Pilots who film, survey or drop small loads in rough country need a heavy-lift FPV quadcopter: a small four-rotor aircraft, flown by radio through the picture from its own camera. They buy it ready to fly from a specialist dealer's catalogue and carry it in a pack. They repair it in the field with hand keys, and they already own batteries, radio and video goggles. Payload and battery ride in the pilot's own straps. The payload is released before landing.

The aircraft must take the spares that dealers stock:
- motors on four M3 screws on a 19 mm circle
- propellers with a 5 mm bore
- circuit boards on a 30.5 mm M3 square
- 19 mm wide cameras with M2 side screws
- video antennas with an SMA plug

Radio control is at 915 MHz and video at 5.8 GHz.

The maker has machining, sheet-metal, plastics, printing, finishing and electronics departments. It also has regular suppliers of castings, extrusions, composite laminates, fasteners, motor components, bearings, wire and radio modules.

| Need | Target or limit |
|---|---|
| Yearly volume | 2,000 |
| Payload | 1.6 kg |
| Battery (the pilot's) | six lithium cells, 22.2 V, 130 Wh, 0.9 kg, XT60 plug |
| Full thrust, for a few seconds | 100 N |
| Hover with full payload | at least 8 minutes |
| Mass without battery | at most 620 g |
| Size, propellers turning, antennas fitted | at most 500 mm long, 460 mm wide |
| Camera view, set by hand | level to at least 35° up |
| Hard landing on one corner, payload released | 1 m/s, nothing bent |
| Damaged corner | replaced without soldering or opening the electronics |
| Weather | dry, dusty, 0 to 40 °C |

## Design

**What the aircraft must lift**

1. **Load cases.** At the mass limit, take-off mass is 0.62 + 0.9 + 1.6 = 3.12 kg, or 7.7 N a rotor in hover. Full thrust is 25 N a rotor. A landing without payload brings 0.5 x 1.52 x 1² = 0.76 J, which one arm may have to absorb.

**Rotor size against a pack-sized footprint**

2. **7-inch propellers, 177.8 mm across.** Ten-inch ones need 2 x 254 = 508 mm of width even with their discs touching, over the 460 mm limit. Five-inch ones fit easily, but their ideal hover power is 121 W a rotor against 87 W (thrust^1.5 / √(2 x air density x disc area)), and hover time suffers. Three blades share the lift within the fixed diameter.

3. **Motors on a 330 mm diagonal.** Neighbouring shafts are 233 mm apart, which leaves 55 mm between discs.

**Direct drive at 21,500 rpm**

4. **Outrunner motors, 1,300 rpm/V, stator 28 x 7 mm.** Each ampere gives 60 / (2π x 1,300) = 7.3 mN m. That is 0.16 N m at the lasting 22 A and 0.31 N m at the 42 A peak. I estimate that the propeller asks 0.32 N m at 24 N, so a loaded hover takes about 0.10 N m, or 14 A. No gears are needed.

5. **Rotor held from below.** Lift runs from the shaft through a screw, washer and brass cup into the lower bearing's inner ring. An O-ring in the cup takes up end play. The outer rings are pressed into the motor base. The inner rings slide on the shaft, so the finished bell goes in by hand and no press force crosses the balls.

**A frame whose corners come off**

6. **Four separate arms between two plates.** A one-piece cross has fewer joints, but one bent corner scraps it. Each arm root is clamped between deck plate and nose plate by two M3 screws into steel press nuts. The board screws lie flush in the deck's underside. With its two screws out and its motor unplugged, an arm slides out.

7. **7075-T6 aluminium for plates and arms.** Carbon laminate is lighter, at about 1.6 g/cm³ against 2.8. A laminate with fibres along and across has only about a fifth of aluminium's shear stiffness, though, and each rotor's gyroscopic moment twists its arm when the aircraft pitches or rolls. Aluminium also takes press nuts and thin milled skins. I recover mass with 2 mm deck and nose plates and a 1.5 mm top plate.

8. **Arm 14.5 x 5 mm, solid from the plates to the motor.** The weakest section is at the outer screw hole, 131.5 mm from the motor. At full thrust, if the plates carried nothing, it bears 25 x 131.5 / ((14.5 - 3.2) x 5² / 6) = 70 MPa. Farther out the bending moment falls, but an underside pocket there, 3.5 mm deep and widening from 4.4 to 11.5 mm, would save only 6 g an arm and cut the section's twisting constant from 470 mm⁴ to between 180 and 22. So only the recess for the motor's screws is milled there.

**Boards, heat and radio in a narrow body**

9. **A 26 mm bay between deck and top plate.** Speed controller and flight controller float on silicone grommets, one above the other, and the stack's screws end 20 mm above the deck. The video transmitter sits behind them over a window in the deck, for air. The battery rides on the top plate, and the payload hangs from the nose plate.

10. **Antennas at the tail.** A flexible TPU mount on the rear posts holds both. The video antenna rises backward between the rear discs. The control dipole lies across the tail, more than 10 mm below the blades.

11. **Leads that unplug.** Each motor has three 18 AWG leads in a flat guard on its arm, ending in an MR30 plug. Two 12 AWG leads run from the speed controller to the XT60 plug. Each is tied to a post, so a pull doesn't reach the solder. Six-pole and four-pole plugs keep the transmitter's and receiver's harnesses from being swapped.

**A camera cage that is also the front foot**

12. **Two 2 mm cheeks, 20 mm apart.** They clamp the 19 mm camera, with a 0.5 mm washer on each side. A pin in an arc ends the tilt at 0° and 40°. The cheeks' toes reach 7 mm below the nose plate. Landing load enters that plate by a heel and the top plate by a shoulder.

**Making**

- Plates, arms, cheeks: routed from sheet, anodised. At 2,000 a year the outlines need no dies. Inner corners follow the cutter, and it runs out past those that a tenon fills.
- Posts and cross-bars: turned 6061-T6, tapped at both ends.
- Motor base and bell cap: turned, then milled, 7075-T6.
- Shaft: turned 420 stainless steel, hardened and ground. Flux ring: turned mild steel, coated. Thrust cup: turned brass.
- Propellers: polycarbonate, moulded in two hands, bores reamed. Tail mount: moulded TPU. Both need draft.
- Lead guard: ASA tube, sawn to length.
- Boards: FR4, assembled in the electronics department.
- Bought: wound stators, magnets, 684 bearings, O-rings, fasteners, plugs, capacitor, camera, transmitter, receiver, antennas.

**Assembly and service**

1. Press the bearings into the bare motor base and glue on the stator. Press the shaft into the bell cap, glue on the ring, glue the magnets inside it, and balance. Slide the bell in; fit cup, O-ring, washer and screw.
2. Fit press nuts, board screws and posts to the deck. Clamp the arms with the nose plate, and stand two longer posts on it.
3. Mount the motors; thread sleeve and guard on the leads, then solder the plugs.
4. Fit tail mount, speed controller, battery leads, flight controller and transmitter.
5. Slide the cheeks through the nose bay and outward into their slots. Add the lower cross-bar and the camera.
6. Plug in the receiver, fit the top plate and upper cross-bar, then the antenna. Propellers go on last.

For service, propellers come off with one nut each, and the top plate with eight screws and the upper cross-bar.

**Check against the brief**

| Target | Verdict |
|---|---|
| 2,000 a year | Not shown: the processes chosen suit such numbers, but the machine hours for 8,000 arms and 8,000 motors a year have to be worked out; not costed |
| Payload 1.6 kg | Missed with these motor plugs: 7.7 N a rotor in hover is well within thrust, but takes an estimated 14 A against the plug's lasting 15 A, which leaves too little for wind or a long climb, and the straps must keep the load centred. A plug for 22 A lasting and 50 A peak, a tenth over what full thrust will take, must replace it. Its thicker contacts make it longer and heavier, so its place on the arm, the leads' run and its mass have to be worked out |
| Full thrust 100 N | Missed: blades estimated at 4 x 24 = 96 N, but 42 A drives them only to 0.31 / 0.32 x 96 = 93 N, and exceeds the motor plug's 30 A peak. Blades, winding and speed controller must be matched for 25 N a rotor, at about 45 A, and measured on a thrust stand |
| Hover 8 minutes | To be tested: an estimated 28 A x 22.2 V = 620 W gives 10 minutes on 80% of 130 Wh |
| Mass 620 g | To be tested: my tally is 573 g of pieces and some 30 g of wire, about 600 g in all, before the stronger motor plugs and windings, and any hook or thicker arms, which may take more than the 20 g left |
| 500 x 460 mm | Met: about 445 x 411 mm |
| Camera to 35° | Met: 0 to 40° |
| Landing at 1 m/s | To be tested: at an estimated 15 N/mm under the motor, 0.76 J gives 151 N and about 420 MPa at the outer screw hole, under the sheet's yield of about 470 MPa. The bending of the 2 mm plates that clamp the root has still to be worked out |
| Corner replaced | Met with a spare arm that has its motor, guard and plug fitted, which the maker must supply: two screws and one plug. A dealer's bare motor needs its plug soldered on first |
| Stock spares, battery and radio | Met: every listed interface is kept, but the tilt stops need a camera with a second M2 side hole 4.3 mm from the pivot |
| Dry, dusty, 0 to 40 °C | To be tested; the bearings have shields only |

**Trade-offs, and what they still need**

- Full throttle also puts 168 A, or 180 A once each motor takes 45 A, through a battery plug rated at a lasting 60 A, so it must stay a matter of seconds. The flight controller must be set to end it after five, in which the speed controller warms by about 15 K, and to throttle back to 45 A for at least a minute, as the windings' lasting 22 A gives 0.16 N m at 21,500 x √(0.16 / 0.32) = 15,200 rpm, or 4 x 255 W / 22.2 V = 46 A before losses.
- The main line has no fuse, as is usual on such craft: one that opened in flight would drop the aircraft. The battery plug is the isolator.
- With pocketed arms I estimate the twisting resonance at 8,900 rpm. Hover is near 8,300 rpm with a battery alone and 12,000 rpm fully loaded, so a part load could hover on it. The solid arms are about 3.2 times as stiff in twist, which puts the resonance near 8,900 x √3.2 = 16,000 rpm, a third above the loaded hover, for 23 g in all. That is only 5% above the 15,200 rpm of the throttle limit, so the finished arm needs a tap test, and a long climb at that limit a trial. Each burst of full throttle crosses the resonance and needs a trial too; if the arms shake, they must be made thicker.
- On the ground the frame leans back from its toes onto the rear arms' tips. That leaves 7 mm or less under the nose plate, so the aircraft can't stand on a slung payload. So a folding stand comes in the box. It carries the four arms from below, 250 mm above the ground, which clears a load up to 230 mm tall, and it stays behind at take-off, so that no hand holds the aircraft. Its legs and hinges are still to be drawn.
- The load must be let go in flight, but the model has neither a release nor a socket for one. The buyer must say whether the pilot's straps open by radio; if not, a hook with a servo and its lead must be added.

To the buyer: the model that follows doesn't yet have the stronger motor plugs, the folding stand, a release for the load, nor the blades, winding and speed controller for full thrust. The plugs must be put right, the stand made and the arms tap-tested before anyone flies it. How the load is let go must be settled before any load is flown. The missing thrust holds up the sale too.

design.py (build123d, millimetres) builds the pieces and their assembly, and ends with product, the parts list, where each made piece names the folder of its shop programs. Its other words: bodies: what moves as one, the first standing still; joins: how the copies of a body hold; joints: a tree, each at 0 in the pose drawn; holds_by: the pair that keeps a setting, or hand, or load; loose: taken away before the rest moves; flexible: thin and springy; stops: copies that meet at the end of a range; cables: drawn only; order: each copy with the way it comes from, and how far; show: about six seconds of the product at work; in_place: wound, tied or threaded where it sits; carries: the load of its use; yearly: how many are made in a year; spec: the ratings, loads, sizes and flows of such a product; drives: what moves each axis; tools: tool points with their payload; balances: it walks, flies, swims or balances. Part 1 of 2:

FILE: design.py
"""Heavy-lift FPV quadcopter: 7-inch X frame with a split deck, nose toward -y."""
from math import cos, pi, radians, sin, sqrt, tan

from build123d import *


UP = (Align.CENTER, Align.CENTER, Align.MIN)
DOWN = (Align.CENTER, Align.CENTER, Align.MAX)

# ---------------------------------------------------------------- frame
WHEELBASE = 330
MOTOR_R = WHEELBASE / 2
ARM_ANGLES = (-45, 45, 135, 225)  # front left, rear left, rear right, front right
FRAME_SHEET = "aluminium 7075-T6"
NOSE_T, ARM_T, DECK_T, TOP_T, CHEEK_T = 2, 5, 2, 1.5, 2
POST_D, POST_L, POST_THREAD = 5, 26, 8
NOSE_POST_L = ARM_T + DECK_T + POST_L
ARM_Z = 9
NOSE_Z = ARM_Z - NOSE_T
DECK_Z = ARM_Z + ARM_T
DECK_TOP = DECK_Z + DECK_T
TOP_Z = DECK_TOP + POST_L
M3_CLEAR, M3_CORE, M2_CLEAR = 3.2, 2.5, 2.2
RELIEF_R = 0.85  # the cutter runs out past each corner that a tenon fills

ARM_W = 14.5
ARM_ROOT = 0.1  # the four roots butt at the middle
ARM_SCREWS = (11, 33.5)  # along the arm
ARM_FLARE, ARM_HEAD, ARM_HEAD_W, ARM_WAIST_W = 143, 153, 25, 21
ARM_SHOULDER, ARM_TIP, ARM_TIP_W = 174, 182, 8
SHAFT_WAY_D, ROOT_WINDOW_L, ROOT_WINDOW_W = 9, 12, 7  # room for the shaft's washer, and a window that lightens the root
RECESS_START, RECESS_START_W = 147.5, 11.5  # the arm is solid up to here, to be stiff in twist
HEAD_SKIN, HEAD_RIM, POCKET_R = 2, 1.5, 2.2
LOBE_R, WAIST_R = 43.5, 16  # reach of the plates along the arms, and the round between two arms

NOSE_POSTS = [(x, -47) for x in (-10, 10)]
TAIL_X, TAIL_Y = 10.8, 98.8
DECK_POSTS = [(x, y) for y in (-27, 46) for x in (-10, 10)] + [(x, TAIL_Y) for x in (-TAIL_X, TAIL_X)]
BODY_HALF, WIDE_HALF = 14.6, 17.8
NOSE_TIP, NOSE_BAY, TOP_TIP, DECK_FRONT = -90, -76.5, -73, -31.5
NOTCH_HALF, NOTCH_Y = 6.4, 89  # way for the battery leads
STACK_PITCH = 30.5  # standard 30.5 x 30.5 M3 board pattern
STACK = [(x * STACK_PITCH / 2, y * STACK_PITCH / 2) for x in (-1, 1) for y in (-1, 1)]
STACK_HOLE, STACK_SINK, STACK_SCREW_L = 3.6, 6.4, 22  # DIN 7991 M3 heads lie flush in the deck, so that an arm slides out past them once its own two screws are out
PRESS_NUT_HOLE = 4.2  # self-clinching M3
BAY_Y, VTX_PITCH, EAR_HALF = 70.5, 20, 18.1  # rear bay, with M2 holes on the standard 20 square and M3 on the 30.5
BAY_WINDOW = [(7.2, 57, 4), (7.2, 91, 4)]  # air for the transmitter
CROTCH_WINDOW = [(0, 14, 3), (11, 30.5, 2.5)]  # between the rear arms, clear of the strips that carry their load

# ---------------------------------------------------------------- camera cage, heights above the floor
CAGE_W, BAR_KNURL = 20, 16
BARS, BAR_EYE_R = [(-82.5, 3.5), (-61.5, 48)], 4.3
FOOT_TENON, HEAD_TENON = (BARS[0][0] - BAR_EYE_R, BARS[0][0] + BAR_EYE_R), (-69.5, BARS[1][0] + BAR_EYE_R)  # front and rear
KEY_PLAY, KEY_LEAD_IN = 0.2, 0.4  # along each slot, across the cage, and in the notch over the nose plate
FOOT_SLOT, HEAD_SLOT = ((front - KEY_PLAY / 2, rear + KEY_PLAY / 2) for front, rear in (FOOT_TENON, HEAD_TENON))
SOLE_Y, HEEL_Z = -74.5, NOSE_Z - KEY_PLAY  # the cheek stands on the nose plate by its sole
HEEL_Y, SHOULDER_Y = -72, -53  # a landing goes into the nose plate by a heel, and into the top plate by a shoulder next to its posts
CAMERA_Y, CAMERA_Z, CAMERA_TILT, CAMERA_MOST = -68.5, 30.5, 20, 40
TILT_R, TILT_PIN_AT, TILT_PIN_L = 4.3, 240, 5  # a pin in the camera's second side hole runs in an arc round the pivot
TILT_SLOTS = [(TILT_PIN_AT, CAMERA_MOST - 2.6), (95, 18)]  # middle and span, degrees
CAMERA_W, CAMERA_BACK, CAMERA_FRONT, CAMERA_THREAD = 19, 7, 3.5, 4.5  # standard 19 mm micro camera, M2 side screws
LENS_D, LENS_END, CAP_D, CAP_L, CAP_WALL, CAP_TAB_R = 14, 13.7, 15.6, 5.5, 0.8, 1.4

# ---------------------------------------------------------------- 2807 outrunner, heights above the arm
MOTOR_PCD, BASE_D, BASE_T = 19, 25, 4  # standard four M3 on a 19 circle
BASE_NOTCH_W, BASE_NOTCH_AT, BASE_NOTCH_R = 7.4, 7.5, 2.5  # ways for air and leads
BEARING_BORE, BEARING_D, BEARING_W, INNER_RING_D = 4, 9, 4, 5.6  # bearing 684
BEARING_Z, BEARING_SEAT_D = (1.5, 10.5), BEARING_D - 0.012  # N7
TUBE_D, TUBE_BORE, LEDGE_D, TUBE_TOP = 11.5, 8, 13.5, BEARING_Z[1] + BEARING_W
STATOR_D, STATOR_H, STATOR_Z, SLOTS = 28, 7, 6.8, 12
YOKE_D, TOOTH_W, SHOE_W, SHOE_T = 16, 2.5, 5.8, 0.9
COIL = [(8.2, 3.9, 9.2), (10.4, 5.1, 10.6), (12.6, 5.8, 10.2)]  # radius, width, height; the turns of wire as one solid
AIR_GAP, MAGNET_T, MAGNET_W, MAGNET_H, POLES = 0.2, 1.3, 4.5, 7.5, 14
GLUE, PRESS, LEAD_IN = 0.04, 0.03, 0.3
RING_BORE = STATOR_D + 2 * (AIR_GAP + MAGNET_T)
BELL_D, RING_Z, RING_H = 33.4, 5, 10.4
SPIGOT_L, SPIGOT_BORE = 1.5, 29.3
COMB_L, COMB_GAP = 1.2, MAGNET_W + 0.1  # teeth under the spigot set the magnets' pitch
RING_TOP = RING_Z + RING_H
CAP_CROWN = [(BELL_D / 2, 16.4), (15.6, 17.4), (8, 19.8), (6.5, 20.7)]  # radius, height
CAP_EAVE, CAP_HUB_Z, CAP_FLAT_D, SEAT_Z = 16.3, 17, 14, 21.5
SPOKES, SPOKE_W, WINDOW_IN, WINDOW_OUT, WINDOW_R = 10, 1.2, 7.5, 14.6, 1.1
CUP_D, CUP_BORE, CUP_HOLE, CUP_NOSE_D, CUP_NOSE, CUP_FLOOR = 8.5, 7.5, 4.1, 5.2, 0.3, 0.5
O_RING_CORD, O_RING_GAP, CUP_STOP = 1.5, 1.2, 0.25  # squeezed 20%; the cup's rim meets the washer 0.25 later
SHAFT_END = BEARING_Z[0] - CUP_NOSE - CUP_FLOOR - O_RING_GAP
SHAFT_TOP, SHAFT_D, THREAD_Z = 37, 5, 27  # standard M5 propeller shaft
SHANK_D = SHAFT_D - 0.02  # centres the propeller's reamed bore
SHAFT_SEAT_D, COLLAR_D, COLLAR_T, NECK_D = 5.5, 7, 1, 5.4
JOURNAL_D = BEARING_BORE - 0.01  # 4 f6, under the smallest bore of a 684: the bell slides in and out by hand
HOLLOW_D, HOLLOW_L = 2.5, 20  # down to the collar, so the journal stays solid
END_THREAD, END_CORE, END_THREAD_L, END_HOLE_L = 2.5, 2.05, 5.5, 7.5
WASHER_D, WASHER_T = 8, 0.8  # ISO 7093 M2.5

# ---------------------------------------------------------------- 7 x 3.5 three-blade propeller
BLADES, HUB_D, HUB_H, HUB_BORE, DRAFT = 3, 14, 8, SHAFT_D, 1
HUB_POCKET_D, HUB_POCKET_AT, HUB_POCKET_L = 2, 4.7, 5.5
BLADE_WALL, TAPER_L, TRAILING_EDGE, CAMBER = 0.9, 0.8, 0.4, 0.04  # the least wall that the mould fills, and its taper to the edge
AEROFOIL = [(0.15, 0.75), (0.3, 1), (0.55, 0.92), (0.75, 0.6)]  # share of the chord, and of the thickness over that wall
BLADE = [  # radius, leading edge y and z, trailing edge y and z, thickness
    (4, 4.5, 6.9, -4.5, 1.2, 3.4), (10, 4.8, 7.2, -5.6, 0.8, 2.8), (17, 5.6, 7.4, -7.3, 0.7, 2.2),
    (25, 6.4, 7.4, -8.8, 0.7, 1.9), (35, 7, 7.2, -9.8, 0.9, 1.7), (45, 7.4, 7, -9.9, 1.6, 1.6),
    (55, 7.4, 6.8, -9, 2.6, 1.5), (65, 6.9, 6.6, -7.6, 3.4, 1.5), (75, 6, 6.4, -5.9, 4.2, 1.5),
    (82, 4.7, 6.2, -4.8, 4.6, 1.5), (86, 2.2, 6, -4.4, 4.9, 1.4), (88.8, -2.6, 5.5, -4.3, 5.2, 1.1)]
PROP_ANGLES = (85, 41, 33, 94)  # where the first blade of each rotor points
SENSES = (-1, 1, -1, 1)  # 1 turns anticlockwise from above

# ---------------------------------------------------------------- leads along the arms
PHASE_D, PHASE_PITCH, PHASE_BEND = 2.3, 2.4, 7.3  # 18 AWG silicone wire
PLUG_END, PLUG_TILT = 71, 4  # the stiff tails lift the inner end off the arm
PLUG_W, PLUG_H, PLUG_L, SOCKET_L, COVER_L, CONTACT_PITCH = 12, 5.6, 10, 2, 6, 3.5  # MR30
GUARD_R, GUARD_L, GUARD_W, GUARD_H, GUARD_WALL, GUARD_CORNER = 74, 64, 10, 4.6, 1, 0.5  # its floor is taped to the arm over 9 x 64
SLEEVE_L, SLEEVE_W, SLEEVE_WALL, SLEEVE_TILT = 11, 8.4, 0.3, 4  # it slopes down from the guard's floor to the arm

# ---------------------------------------------------------------- electronics
VOLTS, MOTOR_AMPS, MOTOR_PEAK_AMPS, MOTOR_KV = 22.2, 22, 42, 1300  # six cells; rpm a volt
BOARD_T, BOARD_HOLE, BOARD_R = 1.6, 4, 3
GROMMET_D, GROMMET_H, NUT_H = 6.5, 7, 2.4
ESC_W, ESC_FRONT, ESC_REAR, FC_W = 42, -20.5, 24.5, 38
ESC_Z = DECK_TOP + NUT_H + (GROMMET_H - BOARD_T) / 2
FC_Z = ESC_Z + GROMMET_H
PHASE_PAD_X, PHASE_PADS, PHASE_HOLE, BATTERY_HOLE = 19, (10, 6, 2), 1.8, 3.5
BATTERY_PAD_X, BATTERY_PAD_Y, BATTERY_D = 7, 21.2, 4.2  # 12 AWG silicone wire
CAN_D, CAN_L, CAN_Y, CAN_PITCH, CAN_LEAD = 12.5, 25, 29, 5, 0.6
CAN_Z, CAN_HOLE, CAN_HOLE_Y, CAN_LOOP = DECK_TOP + CAN_D / 2, 0.8, 22, 5
TIE_W, TIE_T, TIE_Y = 2.5, 1, 35
TIE_X = (CAN_D + TIE_T) / 2
LASHED_POSTS, LASHED_Z, LASH_SLANT = DECK_POSTS[2:4], 32, 50  # each battery lead is tied to a post, clear of the capacitor
SHRINK_AT, SHRINK_WAY, SHRINK_ACROSS, SHRINK_L = (0.4, 91.5, 40.4), (-0.28, 0.57, 0.77), (1, 0.15, 0.25), 14  # clear sleeve on the battery leads
SH_DEPTH, SH_H, SH_OUT, SIGNAL_D = 4.25, 2.9, 2, 0.8  # JST SH, 1 mm pitch
LINK_X, VIDEO_X, REAR_SOCKET_X = -3.5, 7, 6.5
USB_Y = -7  # micro-B socket, facing out of the open right side
VTX_W, VTX_L, VTX_FOOT, VTX_T, SINK_T = 26, 29, 1, 2.6, 2.4
RX_Y, RX_W, RX_L, RX_T = 64, 12, 18, 3.5
XT60_AT, XT60_WAY, XT60_ACROSS = (-9, 109, 57), (-0.44, 0.7, 0.56), (-0.75, 0.05, -0.65)  # across runs from plus to minus
XT60_W, XT60_H, XT60_L, XT60_COVER, XT60_PITCH, XT60_GRIPS = 16, 8.2, 16, 9, 7.2, 4  # XT60: plus on the square side, minus on the side with the cut corners

# ---------------------------------------------------------------- tail
SLEEVE_D, MOUNT_H = 9, POST_L - 0.2
HOOD_IN, HOOD_OUT, HOOD_T, HOOD_R, HOOD_SKIRT = 6.1, 8.4, 2.5, 5.6, 7
DOOR_W, DOOR_H = 4, 8  # passes the dipole's lead with its plug
FORK_X, FORK_W, FORK_H, FORK_END = 9.7, 4.6, 11, 129
FORK_SLOT_Y, FORK_SLOT_L, FORK_SLOT_W = 112, 6, 1.6
CLIP_THROAT, CLIP_THROAT_Z, CLIP_MOUTH = 3, 3.8, 4.6  # each clip opens downward, with a barb of 0.4 a side and a flared lead-in
DIPOLE_Y, DIPOLE_Z, DIPOLE_SPAN, DIPOLE_HUB, DIPOLE_BODY = 121.5, 21.5, 136, 3.8, 4.8
SMA_Y, SMA_Z, SMA_TILT, SMA_D, SMA_PITCH, SMA_AF = 104, 39.7, 20, 6.35, 25.4 / 36, 8  # SMA, 1/4-36
SMA_NOSE, SMA_TAIL, SMA_FLANGE, SMA_NUT_H, SMA_PLUG_Z = 8, 10, 3, 1.8, 3
SMA_HOLE, SMA_WASHER_D, SMA_WASHER_T = 6.4, 9.5, 0.5
STEM_D, STEM_START, STEM_STRAIGHT, STEM_R, STEM_BEND, STEM_ROLL = 3.6, 14, 32, 270, 22, 8
RADOME_D, RADOME_L = 13.5, 16


# ================================================================ helpers
def rounded(corners):
    """A face through corners (x, y) or (x, y, radius)."""
    with BuildSketch() as face:
        Polygon(*[c[:2] for c in corners], align=None)
        for x, y, r in (c for c in corners if len(c) == 3):
            fillet(face.vertices().sort_by_distance((x, y, 0))[0], r)
    return face.sketch if face.face().normal_at().Z > 0 else Sketch([-face.face()])


def both_sides(half):
    """The corners of an outline that is symmetric about x = 0."""
    return half + [(-c[0], *c[1:]) for c in reversed(half) if c[0]]


def on_arm(angle, r, v=0):
    """The point r along the arm at that angle and v to its left."""
    a = radians(angle)
    return r * cos(a) - v * sin(a), r * sin(a) + v * cos(a)


def lobe(angle):
    return [(*on_arm(angle, LOBE_R, side * ARM_W / 2), 3) for side in (-1, 1)]


def relieved(outline, reliefs):
    with BuildSketch() as face:
        add(outline)
        with Locations(reliefs):
            Circle(RELIEF_R, mode=Mode.SUBTRACT)
    return face.sketch


def section(*points):
    """A half section (radius, height) to revolve about z."""
    with BuildSketch(Plane.XZ) as face:
        Polygon(*points, align=None)
    return face.sketch


def beside(x, y, z):
    """Two places at -x and +x, with their z pointing outward."""
    return [Pos(s * x, y, z) * Rot(0, s * 90, 0) for s in (-1, 1)]


def aimed(at, along, across):
    """A place with its z along one way and its x nearest to another."""
    return Plane(at, x_dir=Vector(along).cross(Vector(across)).cross(Vector(along)), z_dir=along).location


def drill_point(d):
    return d / 2 / tan(radians(59))


CROTCH = ARM_W / sqrt(2)  # where the edges of two arms cross
ARM_HOLES = [on_arm(a, r) for a in ARM_ANGLES for r in ARM_SCREWS]
MOTOR_HOLES = [on_arm(a, MOTOR_PCD / 2) for a in ARM_ANGLES]
SLOT_X = CAGE_W / 2 + CHEEK_T + KEY_PLAY / 2
NOSE_RELIEFS, TOP_RELIEFS = ([(s * SLOT_X, y) for s in (-1, 1) for y in (front + RELIEF_R, rear - RELIEF_R)] for front, rear in (FOOT_SLOT, HEAD_SLOT))
CHEEK_RELIEFS = [(FOOT_TENON[1] + RELIEF_R, HEEL_Z), (FOOT_TENON[1] + RELIEF_R, ARM_Z), (HEAD_TENON[1] + RELIEF_R, TOP_Z)]
VTX_HOLES = [(x * VTX_PITCH / 2, BAY_Y + y * VTX_PITCH / 2) for x in (-1, 1) for y in (-1, 1)]
BAY_HOLES = [(x, BAY_Y + y) for x, y in STACK]
TIE_HOLES = [(s * TIE_X, TIE_Y) for s in (-1, 1)]


# ================================================================ frame plates
def arm_outline():
    half = [(0, ARM_ROOT, 2), (ARM_W / 2, ARM_ROOT + ARM_W / 2, 2), (ARM_W / 2, ARM_FLARE, 18), (ARM_HEAD_W / 2, ARM_HEAD, 3),
            (ARM_WAIST_W / 2, MOTOR_R - 1, 15), (ARM_HEAD_W / 2, ARM_SHOULDER, 2), (ARM_TIP_W / 2, ARM_TIP, 2)]
    return rounded([(r, v, *rest) for v, r, *rest in both_sides(half)])


def arm_window():
    with BuildSketch() as window:
        with Locations((STACK_PITCH / sqrt(2), 0)):
            SlotOverall(ROOT_WINDOW_L, ROOT_WINDOW_W)
    return window.sketch


def arm_recess():
    """Room under the motor for its screws."""
    half = [(RECESS_START_W / 2, RECESS_START), (ARM_HEAD_W / 2 - HEAD_RIM, ARM_HEAD + HEAD_RIM), (ARM_WAIST_W / 2 - HEAD_RIM, MOTOR_R - 1),
            (ARM_HEAD_W / 2 - HEAD_RIM, ARM_SHOULDER - 1), (ARM_TIP_W / 2 - 0.5, ARM_TIP - HEAD_RIM)]
    return rounded([(r, v, POCKET_R) for v, r in both_sides(half)])


def make_arm():
    """Drawn underside up."""
    with BuildPart() as arm:
        extrude(arm_outline(), ARM_T)
        extrude(arm_window(), ARM_T, mode=Mode.SUBTRACT)
        extrude(Plane.XY.offset(HEAD_SKIN) * arm_recess(), ARM_T, mode=Mode.SUBTRACT)
        with Locations([(r, 0) for r in ARM_SCREWS] + [(MOTOR_R + x, y) for x, y in MOTOR_HOLES]):
            Hole(M3_CLEAR / 2)
        with Locations((MOTOR_R, 0)):
            Hole(SHAFT_WAY_D / 2)
    return arm.part


def nose_outline():
    (front, rear), inner, c = FOOT_SLOT, CAGE_W / 2 - 0.5, KEY_LEAD_IN
    return relieved(rounded(both_sides([
        (inner, NOSE_BAY, RELIEF_R), (inner, rear + c), (inner + c, rear), (SLOT_X, rear), (SLOT_X, front), (inner + 0.5 + c, front), (inner + 0.5, front - c),
        (inner + 0.5, NOSE_TIP, 0.8), (15, NOSE_TIP, 1), (WIDE_HALF, -84.5, 2), (WIDE_HALF, -68, 2), (BODY_HALF, -63, 2),
        (BODY_HALF, -BODY_HALF - CROTCH, 5), *lobe(-45), (CROTCH, 0, WAIST_R), *lobe(45), (0, CROTCH, WAIST_R)])), NOSE_RELIEFS)


def make_nose_plate():
    """Lies under the arms and clamps their roots."""
    with BuildPart() as plate:
        extrude(nose_outline(), NOSE_T)
        with Locations(ARM_HOLES + NOSE_POSTS):
            Hole(M3_CLEAR / 2)
    return plate.part


def deck_outline():
    return rounded(both_sides([
        (-DECK_FRONT - CROTCH, DECK_FRONT, 5), *lobe(-45), (CROTCH, 0, WAIST_R), *lobe(45), (EAR_HALF, EAR_HALF + CROTCH, 2.5),
        (EAR_HALF, 60, 1.5), (13.6, 63.5, 2), (13.6, 79.5, 2), (EAR_HALF, 82, 1.5), (EAR_HALF, 90.5, 1.5), (BODY_HALF, 94.5, 2),
        (BODY_HALF + 0.8, TAIL_Y + 4.6, 4), (7, TAIL_Y + 4.6, 2), (4, TAIL_Y, 3)]))


def deck_windows():
    return [rounded(both_sides(half)) for half in (BAY_WINDOW, CROTCH_WINDOW)]


def make_deck_plate():
    """Drawn underside up. Lies on the arms and carries the stack and the tail."""
    with BuildPart() as plate:
        extrude(deck_outline(), DECK_T)
        for window in deck_windows():
            extrude(window, DECK_T, mode=Mode.SUBTRACT)
        with Locations(ARM_HOLES):
            Hole(PRESS_NUT_HOLE / 2)
        with Locations(DECK_POSTS + BAY_HOLES + TIE_HOLES):
            Hole(M3_CLEAR / 2)
        with Locations([(x, y, DECK_T) for x, y in STACK]):
            CounterSinkHole(STACK_HOLE / 2, STACK_SINK / 2, counter_sink_angle=90)
        with Locations(VTX_HOLES):
            Hole(M2_CLEAR / 2)
    return plate.part


def top_outline():
    front, rear = HEAD_SLOT
    return relieved(rounded(both_sides([
        (SLOT_X, rear), (SLOT_X, front), (CAGE_W / 2, front), (CAGE_W / 2, TOP_TIP, 0.8), (14.5, TOP_TIP, 1),
        (17, -70, 2), (17, -57, 2), (BODY_HALF, -53, 2), (BODY_HALF, -23, 2), (12.3, -20, 2), (12.3, 19.5, 3), (BODY_HALF, 25.5, 3),
        (BODY_HALF, 93, 5), (BODY_HALF + 1.2, TAIL_Y + 4.4, 4.4), (NOTCH_HALF, TAIL_Y + 4.4, 3.5), (NOTCH_HALF, NOTCH_Y, 5)])), TOP_RELIEFS)


def make_top_plate():
    """Drawn underside up. A chamfer along each slot leads it over the cheeks."""
    with BuildPart() as plate:
        extrude(top_outline(), TOP_T)
        underside = plate.faces().sort_by(Axis.Z)[-1]
        chamfer([edge for edge in underside.edges().filter_by(Axis.Y) if abs(abs(edge.center().X) - SLOT_X) < 0.01], KEY_LEAD_IN)
        with Locations(DECK_POSTS + NOSE_POSTS):
            Hole(M3_CLEAR / 2)
    return plate.part


def cheek_outline():
    """Drawn flat: x is the aircraft's y, and y its height. A notch takes the nose plate, and a round-headed tenon passes through the top plate, whose prongs bear no landing."""
    eye, crown, brow, c = BAR_EYE_R - 0.1, BARS[1][1] + BAR_EYE_R, TOP_Z - RELIEF_R, KEY_LEAD_IN
    return relieved(rounded([
        (FOOT_TENON[0], 0, BARS[0][1]), (FOOT_TENON[1], 0, BARS[0][1]), (HEEL_Y, NOSE_Z - 2.5, 1.5), (HEEL_Y, HEEL_Z - c), (HEEL_Y - c, HEEL_Z), (FOOT_TENON[1], HEEL_Z),
        (FOOT_TENON[1], ARM_Z), (SOLE_Y - c, ARM_Z), (SOLE_Y, ARM_Z + c), (SOLE_Y, 18, 5), (-63.5, 23.5, 6), (-62, 35, 4), (SHOULDER_Y, TOP_Z - 1.5, 1), (SHOULDER_Y, TOP_Z),
        (HEAD_TENON[1], TOP_Z), (HEAD_TENON[1], crown, eye), (-65.5, crown, 4), (HEAD_TENON[0], TOP_Z + TOP_T + 1, 2), (HEAD_TENON[0], brow, RELIEF_R),
        (-72, brow), (-75, 31, 20), (FOOT_TENON[0], ARM_Z + 1.5, 4)]), CHEEK_RELIEFS)


def tilt_slots(wide=M2_CLEAR):
    with BuildSketch() as slots:
        for middle, span in TILT_SLOTS:
            with BuildLine(mode=Mode.PRIVATE) as path:
                CenterArc((CAMERA_Y, CAMERA_Z), TILT_R, middle - span / 2, span)
            SlotArc(path.edge(), wide)
    return slots.sketch


def make_cheek():
    with BuildPart() as cheek:
        extrude(cheek_outline(), CHEEK_T)
        extrude(tilt_slots(), CHEEK_T, mode=Mode.SUBTRACT)
        with Locations(BARS):
            Hole(M3_CLEAR / 2)
        with Locations((CAMERA_Y, CAMERA_Z)):
            Hole(M2_CLEAR / 2)
    return cheek.part


# ================================================================ posts
def spacer(length):
    """A round spacer, drilled through and tapped M3 at both ends."""
    with BuildPart() as post:
        Cylinder(POST_D / 2, length, align=UP)
        chamfer(post.edges().filter_by(GeomType.CIRCLE), LEAD_IN)
        Hole(M3_CORE / 2)
        with Locations((0, 0, 0), (0, 0, length - POST_THREAD)):
            Cylinder(3 / 2, POST_THREAD, align=UP, mode=Mode.SUBTRACT)
    return post.part


def make_post():
    return spacer(POST_L)


def make_nose_post():
    return spacer(NOSE_POST_L)


def make_cross_bar():
    return spacer(CAGE_W)


# ================================================================ motor
def base_notches():
    with BuildSketch() as notches:
        with PolarLocations(BASE_NOTCH_AT, 4):
            RectangleRounded(BASE_D / 2, BASE_NOTCH_W, BASE_NOTCH_R, align=(Align.MIN, Align.CENTER))
    return notches.sketch


def make_motor_base():
    seat, bore, c = BEARING_SEAT_D / 2, TUBE_BORE / 2, LEAD_IN
    with BuildPart() as base:
        revolve(section(
            (seat + c, 0), (BASE_D / 2 - c, 0), (BASE_D / 2, c), (BASE_D / 2, BASE_T - c), (BASE_D / 2 - c, BASE_T), (LEDGE_D / 2, BASE_T),
            (LEDGE_D / 2, STATOR_Z), (TUBE_D / 2, STATOR_Z), (TUBE_D / 2, TUBE_TOP - c), (TUBE_D / 2 - c, TUBE_TOP), (seat + c, TUBE_TOP),
            (seat, TUBE_TOP - c), (seat, BEARING_Z[1]), (bore, BEARING_Z[1]), (bore, BEARING_Z[0] + BEARING_W),
            (seat, BEARING_Z[0] + BEARING_W), (seat, c)), Axis.Z)
        extrude(base_notches(), BASE_T, mode=Mode.SUBTRACT)
        with Locations(MOTOR_HOLES):
            Hole(3 / 2)
    return base.part


def make_stator_core():
    with BuildPart() as core:
        with BuildSketch():
            Circle(STATOR_D / 2)
            Circle(STATOR_D / 2 - SHOE_T, mode=Mode.SUBTRACT)
            with PolarLocations(STATOR_D / 2, SLOTS, 180 / SLOTS):
                Rectangle(4 * SHOE_T, pi * STATOR_D / SLOTS - SHOE_W, mode=Mode.SUBTRACT)
            with PolarLocations(0, SLOTS):
                Rectangle((STATOR_D - SHOE_T) / 2, TOOTH_W, align=(Align.MIN, Align.CENTER))
            Circle(YOKE_D / 2)
            Circle((TUBE_D + GLUE) / 2, mode=Mode.SUBTRACT)
        extrude(amount=STATOR_H)
    return core.part


def make_winding():
    """Twelve coils, and the ring of wires under them that joins them in delta."""
    with BuildPart() as coil:
        for r, wide, high in COIL:
            with BuildSketch(Plane.YZ.offset(r)):
                with Locations((0, STATOR_H / 2)):
                    RectangleRounded(wide, high, 0.4 * wide)
        loft()
        Box(STATOR_D, TOOTH_W, STATOR_H, align=UP, mode=Mode.SUBTRACT)
    with BuildPart() as winding:
        with PolarLocations(0, SLOTS):
            add(coil.part)
        revolve(section((8.6, -0.2), (10, -0.2), (10, -1), (8.6, -1)), Axis.Z)
    return winding.part


def bell_window():
    inner, outer, half = WINDOW_IN, WINDOW_OUT, 180 / SPOKES
    with BuildSketch() as window:
        Circle(outer)
        Circle(inner, mode=Mode.SUBTRACT)
        apex = SPOKE_W / 2 / sin(radians(half))
        Polygon((apex, 0), (apex + outer, -outer * tan(radians(half))), (apex + outer, outer * tan(radians(half))), align=None, mode=Mode.INTERSECT)
        fillet([v for v in window.vertices() if abs(v.Y) > 0.1], WINDOW_R)
    return window.sketch


def make_bell_cap():
    """The glued bell is balanced with putty inside this cap's rim."""
    spigot, bore, foot, c = (RING_BORE - GLUE) / 2, SHAFT_SEAT_D / 2, RING_TOP - SPIGOT_L - COMB_L, LEAD_IN
    with BuildPart() as cap:
        revolve(section(
            (bore + c, CAP_HUB_Z), (CAP_FLAT_D / 2, CAP_HUB_Z), (SPIGOT_BORE / 2, CAP_EAVE), (SPIGOT_BORE / 2, foot), (spigot - c, foot),
            (spigot, foot + c), (spigot, RING_TOP), (BELL_D / 2, RING_TOP), *CAP_CROWN, (CAP_CROWN[-1][0], SEAT_Z), (bore, SEAT_Z),
            (bore, CAP_HUB_Z + c)), Axis.Z)
        with BuildSketch():
            with PolarLocations(0, SPOKES):
                add(bell_window())
        extrude(amount=SEAT_Z, mode=Mode.SUBTRACT)
        with BuildSketch(Plane.XY.offset(foot)):
            with PolarLocations(SPIGOT_BORE / 2, POLES):
                Rectangle(2 * MAGNET_T, COMB_GAP)
        extrude(amount=COMB_L, mode=Mode.SUBTRACT)
    return cap.part


def make_flux_ring():
    inner, outer, c = RING_BORE / 2, BELL_D / 2, LEAD_IN
    with BuildPart() as ring:
        revolve(section((inner, 0), (outer, 0), (outer, RING_H), (inner + c, RING_H), (inner, RING_H - c)), Axis.Z)
    return ring.part


def make_magnet():
    with BuildPart() as magnet:
        with BuildSketch():
            Circle((RING_BORE - GLUE) / 2)
            Circle(RING_BORE / 2 - MAGNET_T, mode=Mode.SUBTRACT)
            Rectangle(RING_BORE, MAGNET_W, align=(Align.MIN, Align.CENTER), mode=Mode.INTERSECT)
        extrude(amount=MAGNET_H)
    return magnet.part


def make_motor_shaft():
    journal, seat, top, c = JOURNAL_D / 2, (SHAFT_SEAT_D + PRESS) / 2, SHANK_D / 2, LEAD_IN
    collar, seat_top, tapped, drilled = CAP_HUB_Z - COLLAR_T, SEAT_Z - 0.2, SHAFT_END + END_THREAD_L, SHAFT_END + END_HOLE_L
    with BuildPart() as shaft:
        revolve(section(
            (END_THREAD / 2, SHAFT_END), (journal - c, SHAFT_END), (journal, SHAFT_END + c), (journal, TUBE_TOP), (NECK_D / 2, TUBE_TOP),
            (NECK_D / 2, collar), (COLLAR_D / 2, collar), (COLLAR_D / 2, CAP_HUB_Z), (seat, CAP_HUB_Z), (seat, seat_top - 2 * c), (top, seat_top),
            (top, SHAFT_TOP - 0.5), (top - 0.5, SHAFT_TOP), (HOLLOW_D / 2 + c, SHAFT_TOP), (HOLLOW_D / 2, SHAFT_TOP - c / tan(radians(30))),
            (HOLLOW_D / 2, SHAFT_TOP - HOLLOW_L), (0, SHAFT_TOP - HOLLOW_L - drill_point(HOLLOW_D)), (0, drilled + drill_point(END_CORE)),
            (END_CORE / 2, drilled), (END_CORE / 2, tapped), (END_THREAD / 2, tapped)), Axis.Z)
    return shaft.part


def ring(bore, d, high):
    with BuildPart() as part:
        Cylinder(d / 2, high, align=UP)
        Hole(bore / 2)
    return part.part


def make_inner_ring():
    return ring(BEARING_BORE, INNER_RING_D, BEARING_W)


def make_outer_ring():
    return ring(INNER_RING_D + 0.2, BEARING_D, BEARING_W)


def make_o_ring():
    with BuildPart() as o_ring:
        Torus((BEARING_BORE + O_RING_CORD) / 2, O_RING_CORD / 2)
    return o_ring.part


def make_thrust_cup():
    """Holds the O-ring, and passes the rotor's lift to the lower bearing's inner ring alone."""
    face = O_RING_GAP + CUP_FLOOR
    with BuildPart() as cup:
        revolve(section((CUP_BORE / 2, CUP_STOP), (CUP_D / 2, CUP_STOP), (CUP_D / 2, face), (CUP_NOSE_D / 2, face), (CUP_NOSE_D / 2, face + CUP_NOSE),
                        (CUP_HOLE / 2, face + CUP_NOSE), (CUP_HOLE / 2, O_RING_GAP), (CUP_BORE / 2, O_RING_GAP)), Axis.Z)
    return cup.part


# ================================================================ propeller
def mean_line(row, s):
    """The blade's camber line at one radius; s runs from the leading edge (0) to the trailing edge (1)."""
    r, y0, z0, y1, z1, _ = row
    return Vector(r, y0 + (y1 - y0) * s, z0 + (z1 - z0) * s + 4 * CAMBER * (y0 - y1) * s * (1 - s))


def aerofoil(row):
    """A round nose, and a tail that tapers to the thin trailing edge."""
    chord, thick = row[1] - row[3], row[5]
    nose, tail = min(BLADE_WALL / 2 / chord, 0.08), min(TAPER_L / chord, 0.15)
    stations = [(0.3 * nose, 0.7 * BLADE_WALL), (nose, BLADE_WALL + 0.2 * (thick - BLADE_WALL)),
                *((s, BLADE_WALL + k * (thick - BLADE_WALL)) for s, k in AEROFOIL), (1 - tail, BLADE_WALL), (1, TRAILING_EDGE)]
    upper, lower = ([mean_line(row, s) + Vector(0, 0, side * t / 2) for s, t in stations] for side in (1, -1))
    steps = [sqrt(s) for s, _ in stations]
    skin = Edge.make_spline([*reversed(upper), mean_line(row, 0), *lower], parameters=[*(-t for t in reversed(steps)), 0, *steps])
    return Face(Wire([skin, Edge.make_line(lower[-1], upper[-1])]))


def make_propeller_ccw():
    lean = HUB_H * tan(radians(DRAFT / 2))
    with BuildPart() as blade:
        loft([aerofoil(row) for row in BLADE])
    with BuildPart() as propeller:
        Cone(HUB_D / 2, HUB_D / 2 - lean, HUB_H, align=UP)
        with PolarLocations(0, BLADES):
            add(blade.part)
        Hole(HUB_BORE / 2)
        with PolarLocations(HUB_POCKET_AT, 2 * BLADES):
            Cone(HUB_POCKET_D / 2, HUB_POCKET_D / 2 - lean, HUB_POCKET_L, align=UP, mode=Mode.SUBTRACT)
    return propeller.part


def make_propeller_cw():
    with BuildPart() as propeller:
        add(mirror(make_propeller_ccw(), Plane.XZ, mode=Mode.PRIVATE))
    return propeller.part


# ================================================================ leads along the arms
def guard_section():
    """An extruded flat tube, threaded on the motor's leads before their plug is soldered."""
    with BuildSketch() as tube:
        add(rounded(both_sides([(GUARD_W / 2, 0, GUARD_CORNER), (GUARD_W / 2, GUARD_H, GUARD_WALL + GUARD_CORNER)])))
        with Locations((0, GUARD_H / 2)):
            RectangleRounded(GUARD_W - 2 * GUARD_WALL, GUARD_H - 2 * GUARD_WALL, GUARD_CORNER, mode=Mode.SUBTRACT)
    return tube.sketch


def make_lead_guard():
    with BuildPart() as guard:
        extrude(Plane.YZ * guard_section(), GUARD_L)
    return guard.part


def make_lead_sleeve():
    high = PHASE_D + 0.1 + 2 * SLEEVE_WALL
    with BuildPart() as sleeve:
        with BuildSketch(Plane.YZ):
            with Locations((0, high / 2)):
                SlotOverall(SLEEVE_W, high)
                SlotOverall(SLEEVE_W - 2 * SLEEVE_WALL, high - 2 * SLEEVE_WALL, mode=Mode.SUBTRACT)
        extrude(amount=SLEEVE_L)
    return sleeve.part


def keyed(wide, high, key):
    """A plug's section, with two corners cut off as its key."""
    w, h = wide / 2, high / 2
    return rounded([(-w, -h, 0.8), (w - key, -h, 0.5), (w, key - h, 0.5), (w, h - key, 0.5), (w - key, h, 0.5), (-w, h, 0.8)])


MR30_NOSE, MR30_CONTACT = 7, 2


def make_motor_plug():
    with BuildPart() as plug:
        extrude(keyed(PLUG_W, PLUG_H, 1.2), PLUG_L)
        extrude(keyed(PLUG_W - 1.4, PLUG_H - 1.6, 1), MR30_NOSE, mode=Mode.SUBTRACT)
        chamfer(plug.faces().sort_by(Axis.Z)[0].outer_wire().edges(), 0.2)
        with Locations((0, PLUG_H / 2, 1.2)):
            Box(2.5, 0.8, 0.8, mode=Mode.SUBTRACT)  # latch notch
        with Locations([(0, s * PLUG_H / 2, PLUG_L - 1.5) for s in (-1, 1)]):
            Box(PLUG_W, 0.5, 0.5, mode=Mode.SUBTRACT)  # groove behind the rear lip
        with GridLocations(CONTACT_PITCH, 0, 3, 1):
            Hole(MR30_CONTACT / 2)
    return plug.part


def make_motor_socket():
    with BuildPart() as socket:
        extrude(keyed(PLUG_W, PLUG_H, 1.2), -SOCKET_L)
        extrude(keyed(PLUG_W - 1.4, PLUG_H - 1.6, 1), MR30_NOSE)
        with GridLocations(CONTACT_PITCH, 0, 3, 1):
            Hole(MR30_CONTACT / 2)
    return socket.part


def make_motor_contact():
    with BuildPart() as contact:
        Cylinder(MR30_CONTACT / 2, SOCKET_L + PLUG_L + 2, align=UP)
    return contact.part


def make_plug_cover():
    with BuildPart() as cover:
        extrude(keyed(PLUG_W - 0.3, PLUG_H - 0.2, 1.2), COVER_L)
        with BuildSketch():
            RectangleRounded(PLUG_W - 1.7, PLUG_H - 1.6, 1.4)
        extrude(amount=COVER_L, mode=Mode.SUBTRACT)
        with Locations([(0, s * (PLUG_H - 0.2) / 2, COVER_L / 2) for s in (-1, 1)]):
            Box(5, 0.4, 3.5, mode=Mode.SUBTRACT)  # finger grips
    return cover.part


# ================================================================ electronics
def board(wide, front, rear):
    with BuildPart() as pcb:
        with BuildSketch():
            with Locations((0, (front + rear) / 2)):
                RectangleRounded(wide, rear - front, BOARD_R)
        extrude(amount=BOARD_T)
        with Locations(STACK):
            Hole(BOARD_HOLE / 2)
    return pcb.part


def make_speed_controller():
    with BuildPart() as pcb:
        add(board(ESC_W, ESC_FRONT, ESC_REAR))
        with Locations([(sx * PHASE_PAD_X, sy * y) for sx in (-1, 1) for sy in (-1, 1) for y in PHASE_PADS]):
            Hole(PHASE_HOLE / 2)
        with Locations([(s * BATTERY_PAD_X, BATTERY_PAD_Y) for s in (-1, 1)]):
            Hole(BATTERY_HOLE / 2)
        with Locations([(s * CAN_PITCH / 2, CAN_HOLE_Y) for s in (-1, 1)]):
            Hole(CAN_HOLE / 2)
    return pcb.part


def make_flight_controller():
    return board(FC_W, -FC_W / 2, FC_W / 2)


def make_grommet():
    flange, outer, neck = (GROMMET_H - BOARD_T) / 2, GROMMET_D / 2, BOARD_HOLE / 2
    with BuildPart() as grommet:
        revolve(section((3 / 2, 0), (outer - 0.4, 0), (outer, 0.4), (outer, flange), (neck, flange), (neck, flange + BOARD_T), (outer, flange + BOARD_T),
                        (outer, GROMMET_H - 0.4), (outer - 0.4, GROMMET_H), (3 / 2, GROMMET_H)), Axis.Z)
    return grommet.part


def signal_socket(poles):
    """Stands on z = 0 with its mouth at y = 0, facing -y."""
    with BuildPart() as socket:
        Box(poles + 2, SH_DEPTH, SH_H, align=(Align.CENTER, Align.MIN, Align.MIN))
        with Locations((0, 0, SH_H / 2)):
            Box(poles + 0.6, 3, SH_H - 1, align=(Align.CENTER, Align.MIN, Align.CENTER), mode=Mode.SUBTRACT)
    return socket.part


def signal_plug(poles):
    with BuildPart() as plug:
        with Locations((0, 0, SH_H / 2)):
            Box(poles + 0.6, 3, SH_H - 1, align=(Align.CENTER, Align.MIN, Align.CENTER))
            Box(poles + 1.6, SH_OUT, SH_H - 0.4, align=(Align.CENTER, Align.MAX, Align.CENTER))
    return plug.part


def make_link_socket():
    return signal_socket(8)


def make_link_plug():
    return signal_plug(8)


def make_signal_socket():
    return signal_socket(4)


def make_signal_plug():
    return signal_plug(4)


def make_video_socket():
    """Six poles, so that the transmitter's lead and the receiver's can't be swapped."""
    return signal_socket(6)


def make_video_plug():
    return signal_plug(6)


def make_capacitor():
    """Lies along y on the deck. Its leads arch over into the speed controller's holes, and give as the board moves on its grommets."""
    hole = CAN_HOLE_Y - CAN_Y
    with BuildPart() as can:
        with BuildSketch(Plane.XZ):
            Circle(CAN_D / 2)
        extrude(amount=-CAN_L)
        fillet(can.edges().filter_by(GeomType.CIRCLE), 0.6)
        for x in (-CAN_PITCH / 2, CAN_PITCH / 2):
            with BuildLine(Plane.YZ.offset(x)) as lead:
                FilletPolyline((0, 0), (-2.5, 0), (-2.5, CAN_LOOP), (hole, CAN_LOOP), (hole, ESC_Z - 0.8 - CAN_Z), radius=1.2)
            with BuildSketch(Plane.XZ):
                with Locations((x, 0)):
                    Circle(CAN_LEAD / 2)
            sweep(path=lead.wire())
    return can.part


def make_cable_tie():
    """Round the capacitor and through the deck, with its head underneath."""
    under = CAN_D / 2 + DECK_T
    with BuildPart() as tie:
        with BuildSketch(Plane.XZ):
            for grow, mode in ((TIE_T, Mode.ADD), (0, Mode.SUBTRACT)):
                Circle(CAN_D / 2 + grow, mode=mode)
                Rectangle(CAN_D + 2 * grow, under + grow, align=(Align.CENTER, Align.MAX), mode=mode)
            with Locations((TIE_X, -under - 0.2)):
                Rectangle(4.4, 3.4, align=(Align.CENTER, Align.MAX))
        extrude(amount=TIE_W / 2, both=True)
    return tie.part

def make_lead_tie():
    """Slants round a post and the battery lead that crosses it on its -x side: it takes the pull off the pad."""
    with BuildPart() as tie:
        with BuildSketch():
            with Locations((-BATTERY_D / 2, 0)):
                SlotOverall(POST_D + BATTERY_D + 2 * TIE_T, POST_D + 2 * TIE_T)
                SlotOverall(POST_D + BATTERY_D, POST_D, mode=Mode.SUBTRACT)
            with Locations((-POST_D / 2 - BATTERY_D, 0)):
                Rectangle(2.6, 3, align=(Align.MAX, Align.CENTER))
        extrude(amount=POST_D + BATTERY_D, both=True)
        Box(30, 30, TIE_W * cos(radians(LASH_SLANT)), rotation=(LASH_SLANT, 0, 0), mode=Mode.INTERSECT)
    return tie.part


def make_battery_sleeve():
    """Keeps the top plate's edge off the battery leads."""
    with BuildPart() as sleeve:
        with BuildSketch():
            SlotOverall(2 * (BATTERY_D + SLEEVE_WALL), BATTERY_D + 2 * SLEEVE_WALL)
            SlotOverall(2 * BATTERY_D, BATTERY_D, mode=Mode.SUBTRACT)
        extrude(amount=SHRINK_L)
    return sleeve.part


def make_video_transmitter():
    with BuildPart() as unit:
        with BuildSketch(Plane.XY.offset(VTX_FOOT)):
            RectangleRounded(VTX_W, VTX_L, 2)
        extrude(amount=VTX_T)
        with GridLocations(VTX_PITCH, VTX_PITCH, 2, 2):
            Cylinder(2, VTX_FOOT, align=UP)
            Hole(2 / 2)
    return unit.part


def make_heat_sink():
    with BuildPart() as sink:
        with BuildSketch():
            RectangleRounded(VTX_W, VTX_L, 2)
        extrude(amount=SINK_T)
        chamfer(sink.faces().sort_by(Axis.Z)[-1].edges(), 0.5)
        with Locations((-2, 0, SINK_T)):
            with GridLocations(2.4, 0, 7, 1):
                Box(1.2, VTX_L, SINK_T / 2, align=DOWN, mode=Mode.SUBTRACT)
    return sink.part


def make_transmitter_plug():
    """The harness plug in the transmitter's left edge; the wires leave toward -y."""
    with BuildPart() as plug:
        Box(3, 8, VTX_T, align=(Align.MIN, Align.MIN, Align.MIN))
        chamfer(plug.edges().filter_by(Axis.Z).group_by(Axis.X)[-1], 0.4)
    return plug.part


def make_coaxial_plug():
    """Right-angle MMCX in the transmitter's right edge."""
    with BuildPart() as plug:
        with Locations((-2.9, 0, 0)):
            Box(3.6, 3.6, 3.6)
        with BuildSketch(Plane.YZ):
            Circle(1.2)
        extrude(amount=-2)
        with BuildSketch(Plane.XZ):
            with Locations((-2.9, 0)):
                Circle(1.3)
        extrude(amount=7)
    return plug.part


def make_receiver():
    with BuildPart() as receiver:
        Box(RX_W, RX_L, RX_T, align=DOWN)
        fillet(receiver.edges().filter_by(Axis.Y), 1.2)
    return receiver.part


def make_receiver_plug():
    """U.FL, under the receiver; the dipole's lead leaves toward +x."""
    with BuildPart() as plug:
        Cylinder(1.3, 1.8, align=DOWN)
        with Locations((1.5, 0, -0.4)):
            Box(3, 1.6, 1.4, align=DOWN)
    return plug.part


def make_battery_plug():
    with BuildPart() as plug:
        extrude(keyed(XT60_W, XT60_H, 2.4), XT60_L)
        extrude(keyed(XT60_W + 0.6, XT60_H + 0.6, 2.5), 1)  # the lip that the cover meets
        extrude(Plane.XY.offset(XT60_L) * keyed(XT60_W - 1.8, XT60_H - 1.8, 1.9), -8, mode=Mode.SUBTRACT)
        with Locations([(0, s * XT60_H / 2, 4) for s in (-1, 1)]):
            Box(8, 0.8, 5, mode=Mode.SUBTRACT)
        with GridLocations(XT60_PITCH, 0, 2, 1):
            Hole(3.5 / 2)
    return plug.part


def make_battery_pin():
    with BuildPart() as pin:
        Cylinder(3.5 / 2, XT60_L + 2, align=UP)
        fillet(pin.edges().sort_by(Axis.Z)[-1], 1)
    return pin.part


def make_battery_cover():
    with BuildPart() as cover:
        loft([keyed(XT60_W - 0.4, XT60_H, 2.4), Plane.XY.offset(-XT60_COVER) * keyed(XT60_W - 1.6, XT60_H - 0.6, 2.2)])
        with GridLocations(XT60_PITCH, 0, 2, 1):
            Hole(BATTERY_D / 2 + 0.3)
        with Locations([(-1, s * XT60_H / 2, -k * XT60_COVER / (XT60_GRIPS + 1)) for s in (-1, 1) for k in range(1, XT60_GRIPS + 1)]):
            Box(XT60_W / 2, 1.1, 0.8, mode=Mode.SUBTRACT)  # finger grips
    return cover.part


# ================================================================ camera, looking along +z, with its pivot along x
CAMERA_HOLES = [(0, 0), (TILT_R * sin(radians(TILT_PIN_AT + CAMERA_TILT)), -TILT_R * cos(radians(TILT_PIN_AT + CAMERA_TILT)))]


def make_camera():
    with BuildPart() as camera:
        with BuildSketch(Plane.XY.offset(-CAMERA_BACK)):
            RectangleRounded(CAMERA_W, CAMERA_W, 2)
        extrude(amount=CAMERA_BACK + CAMERA_FRONT)
        chamfer(camera.faces().sort_by(Axis.Z)[-1].edges(), 1)
        revolve(section((0, 0), (7.5, 0), (7.5, 5.5), (6, 5.5), (6, 8), (LENS_D / 2, 8.5), (LENS_D / 2, LENS_END), (5.5, LENS_END),
                        (5, LENS_END - 0.8), (0, LENS_END - 0.8)), Axis.Z)  # M12 lens with its lock ring
        for y, z in CAMERA_HOLES:
            with Locations(beside(CAMERA_W / 2, y, z)):
                Hole(2 / 2, CAMERA_THREAD)
    return camera.part


def make_lens_cap():
    with BuildPart() as cap:
        Cylinder(CAP_D / 2, CAP_L, align=DOWN)
        fillet(cap.edges().sort_by(Axis.Z)[-1], 0.8)
        with Locations((0, CAP_D / 2, -CAP_L)):
            Cylinder(CAP_TAB_R, 2 * CAP_WALL, align=UP)  # tab for a fingernail
        with Locations((0, 0, -CAP_WALL)):
            Cylinder(LENS_D / 2, CAP_L, align=DOWN, mode=Mode.SUBTRACT)
    return cap.part


# ================================================================ tail
SMA_PLANE = Plane((0, SMA_Y - TAIL_Y, SMA_Z - DECK_TOP), x_dir=(1, 0, 0), z_dir=(0, cos(radians(SMA_TILT)), sin(radians(SMA_TILT))))


def hood_point(along, up):
    """(y, z) in the tail mount of a point given along the video antenna's axis and above it."""
    p = SMA_PLANE.from_local_coords((0, -up, along))
    return p.Y, p.Z


def hood_room():
    """The room under the socket's boss: open to the front, with a door in its rear wall that the dipole's lead enters from below."""
    boss = -HOOD_T - SMA_FLANGE
    top, skirt = hood_point(boss, HOOD_R), hood_point(-HOOD_T, -HOOD_SKIRT)
    with BuildPart() as room:
        with BuildSketch(Plane.YZ):
            Polygon((-5, 0), (skirt[0] + 0.5, 0), skirt, hood_point(boss, -HOOD_SKIRT), top, (-4, top[1]), align=None)
        extrude(amount=HOOD_OUT, both=True)
        with BuildSketch(Plane.XZ):
            Trapezoid(2 * HOOD_IN, top[1] + 1, 90 - DRAFT, align=(Align.CENTER, Align.MIN))
        extrude(amount=20, both=True, mode=Mode.INTERSECT)
        with BuildSketch():
            Rectangle(DOOR_W, skirt[0] + HOOD_T + 2, align=(Align.CENTER, Align.MIN))
        extrude(amount=DOOR_H, taper=DRAFT)
    return room.part


def sma_seat(reach=SMA_FLANGE + 1):
    """A round hole, and behind it a closed hexagon pocket that keeps the socket from turning."""
    with BuildPart() as seat:
        with BuildSketch(SMA_PLANE.offset(-HOOD_T)):
            RegularPolygon(SMA_AF / 2, 6, major_radius=False)
        extrude(amount=-reach)
        with BuildSketch(SMA_PLANE):
            Circle(SMA_HOLE / 2)
        extrude(amount=-HOOD_T)
    return seat.part


def fork_blank():
    """The two prongs before their ends are rounded."""
    with BuildPart() as blank:
        with BuildSketch():
            with Locations([(s * FORK_X, 0) for s in (-1, 1)]):
                Rectangle(FORK_W, FORK_END - TAIL_Y + 1, align=(Align.CENTER, Align.MIN))
        extrude(amount=FORK_H, taper=DRAFT)
    return blank.part


def fork_openings():
    """Through each prong, the throat and mouth of its clip, and a slot."""
    with BuildPart() as openings:
        with BuildSketch(Plane.YZ):
            with Locations((DIPOLE_Y - TAIL_Y, 0)):
                Polygon(*both_sides([(CLIP_MOUTH / 2, 0), (CLIP_THROAT / 2, CLIP_THROAT_Z), (CLIP_THROAT / 2, DIPOLE_Z - DECK_TOP)]), align=None)
        extrude(amount=20, both=True)
        add(fork_blank(), mode=Mode.INTERSECT)
        with BuildSketch():
            with Locations([(s * FORK_X, FORK_SLOT_Y - TAIL_Y) for s in (-1, 1)]):
                RectangleRounded(FORK_SLOT_W, FORK_SLOT_L, 0.5)
        extrude(amount=FORK_H, taper=DRAFT)
    return openings.part


def make_tail_mount():
    """Two sleeves on the rear posts, a hood for the SMA socket, and a fork with two C-clips that the dipole is pressed up into, its lead between them."""
    lean, reach, seat = MOUNT_H * tan(radians(DRAFT / 2)), FORK_END - TAIL_Y, (DIPOLE_Y - TAIL_Y, DIPOLE_Z - DECK_TOP)
    skirt, crest = hood_point(0, -HOOD_SKIRT), hood_point(0, HOOD_R)
    with BuildPart() as hood:
        with BuildSketch(Plane.YZ):
            Polygon((-2.8, 0), (skirt[0] + 0.3, 0), skirt, crest, hood_point(-HOOD_T - SMA_FLANGE, HOOD_R), align=None)
        extrude(amount=HOOD_OUT, both=True)
        with BuildSketch(Plane.XZ):
            Polygon(*both_sides([(HOOD_OUT, 0), (HOOD_OUT - 2 * lean, MOUNT_H - 0.5), (NOTCH_HALF - 0.2, MOUNT_H - 0.5), (4.5, crest[1] + 0.1)]), align=None)
        extrude(amount=20, both=True, mode=Mode.INTERSECT)
    with BuildPart() as fork:
        add(fork_blank())
        with BuildSketch(Plane.YZ):
            add(rounded([(0, 0), (reach, 0, FORK_H / 2 - 0.5), (reach, FORK_H - 1, FORK_H / 2 - 0.6), (0, FORK_H)]))
            with Locations(seat):
                Circle(DIPOLE_HUB / 2, mode=Mode.SUBTRACT)
        extrude(amount=20, both=True, mode=Mode.INTERSECT)
        add(fork_openings(), mode=Mode.SUBTRACT)
    with BuildPart() as mount:
        with GridLocations(2 * TAIL_X, 0, 2, 1):
            Cone(SLEEVE_D / 2, SLEEVE_D / 2 - lean, MOUNT_H, align=UP)
        add([hood.part, fork.part])
        add([hood_room(), sma_seat()], mode=Mode.SUBTRACT)
        with GridLocations(2 * TAIL_X, 0, 2, 1):
            Cone(POST_D / 2 + lean, POST_D / 2, MOUNT_H, align=UP, mode=Mode.SUBTRACT)
    return mount.part


def make_dipole():
    """915 MHz T antenna, along z."""
    tip, body, inner, outer = DIPOLE_SPAN / 2, DIPOLE_BODY / 2, FORK_X - FORK_W / 2, FORK_X + FORK_W / 2
    with BuildPart() as dipole:
        revolve(section((0, 0), (body, 0), (body, inner), (DIPOLE_HUB / 2, inner), (DIPOLE_HUB / 2, outer), (body, outer), (1.3, 19.5),
                        (0.8, 19.5), (0.8, tip - 16), (1.6, tip - 16), (1.6, tip - 1.5), (0.8, tip), (0, tip)), Axis.Z)
        mirror(about=Plane.XY)
    return dipole.part


def hexagon(af, high, z=0):
    """A hexagon with chamfered corners."""
    corner = af / sqrt(3)
    with BuildPart() as blank:
        with BuildSketch(Plane.XY.offset(z)):
            RegularPolygon(corner, 6)
        extrude(amount=high)
        edge = (corner - af / 2) * tan(radians(30)) + 0.1
        revolve(section((0, z), (af / 2 - 0.1, z), (corner + 0.1, z + edge), (corner + 0.1, z + high - edge), (af / 2 - 0.1, z + high), (0, z + high)), Axis.Z, mode=Mode.INTERSECT)
    return blank.part


def make_sma_socket():
    with BuildPart() as socket:
        revolve(section((0, -SMA_TAIL), (1.6, -SMA_TAIL), (1.6, -HOOD_T - 1), (SMA_D / 2, -HOOD_T - 1), (SMA_D / 2, SMA_NOSE), (0, SMA_NOSE)), Axis.Z)
        add(hexagon(SMA_AF, SMA_FLANGE, -HOOD_T - SMA_FLANGE))
    return socket.part


def make_sma_washer():
    return ring(SMA_HOLE, SMA_WASHER_D, SMA_WASHER_T)


def make_sma_nut():
    return nut(SMA_D, SMA_AF, SMA_NUT_H)


def make_antenna_plug():
    with BuildPart() as plug:
        add(hexagon(SMA_AF, 7, SMA_PLUG_Z + 1.5))
        revolve(section((0, SMA_PLUG_Z), (3.8, SMA_PLUG_Z), (3.8, 12), (3, 12.5), (3, STEM_START), (0, STEM_START)), Axis.Z)
        Cylinder(SMA_D / 2, SMA_NOSE, align=UP, mode=Mode.SUBTRACT)
    return plug.part


def make_video_antenna():
    """5.8 GHz antenna on a semi-rigid stem that curves up toward -y of its own frame."""
    with BuildPart() as antenna:
        with BuildLine(Plane.YZ) as path:
            Line((0, STEM_START), (0, STEM_STRAIGHT))
            JernArc((0, STEM_STRAIGHT), (0, 1), STEM_R, STEM_BEND)
        with BuildSketch(Plane.XY.offset(STEM_START)):
            Circle(STEM_D / 2)
        sweep(path=path.wire())
        revolve(section((0, STEM_START), (2.7, STEM_START), (2.6, 23), (2.2, 24), (2.2, STEM_STRAIGHT - 1), (0, STEM_STRAIGHT - 1)), Axis.Z)
        bend = radians(STEM_BEND)
        with Locations(Pos(0, STEM_R * (cos(bend) - 1), STEM_STRAIGHT + STEM_R * sin(bend)) * Rot(STEM_BEND, 0, 0)):
            add(radome())
    return antenna.part


def radome():
    with BuildPart() as cap:
        revolve(Plane.XZ * rounded([(0, -3), (2.4, -3), (3, 0), (RADOME_D / 2, 1, 2), (RADOME_D / 2, RADOME_L + 1, 2.5), (0, RADOME_L + 1)]), Axis.Z)
    return cap.part


# ================================================================ fasteners
def shank(d, length):
    return [(0, -length), (0.38 * d, -length), (d / 2, 0.12 * d - length)]


def button_screw(d, length):
    """ISO 7380."""
    head, high, key = {2.5: (4.7, 1.4, 1.5), 3: (5.7, 1.65, 2)}[d]
    with BuildPart() as screw:
        with BuildSketch(Plane.XZ):
            with BuildLine():
                Polyline((0.22 * head, high), (0, high), *shank(d, length), (d / 2, 0), (head / 2, 0), (head / 2, 0.15 * high))
                RadiusArc((head / 2, 0.15 * high), (0.22 * head, high), -0.55 * head)
            make_face()
        revolve(axis=Axis.Z)
        with BuildSketch(Plane.XY.offset(high)):
            RegularPolygon(key / 2, 6, major_radius=False)
        extrude(amount=-0.7 * high, mode=Mode.SUBTRACT)
    return screw.part


def make_frame_screw():
    return button_screw(3, 8)


def make_arm_screw():
    return button_screw(3, 12)


def make_shaft_screw():
    return button_screw(END_THREAD, 5)


def make_motor_screw():
    return button_screw(3, 6)
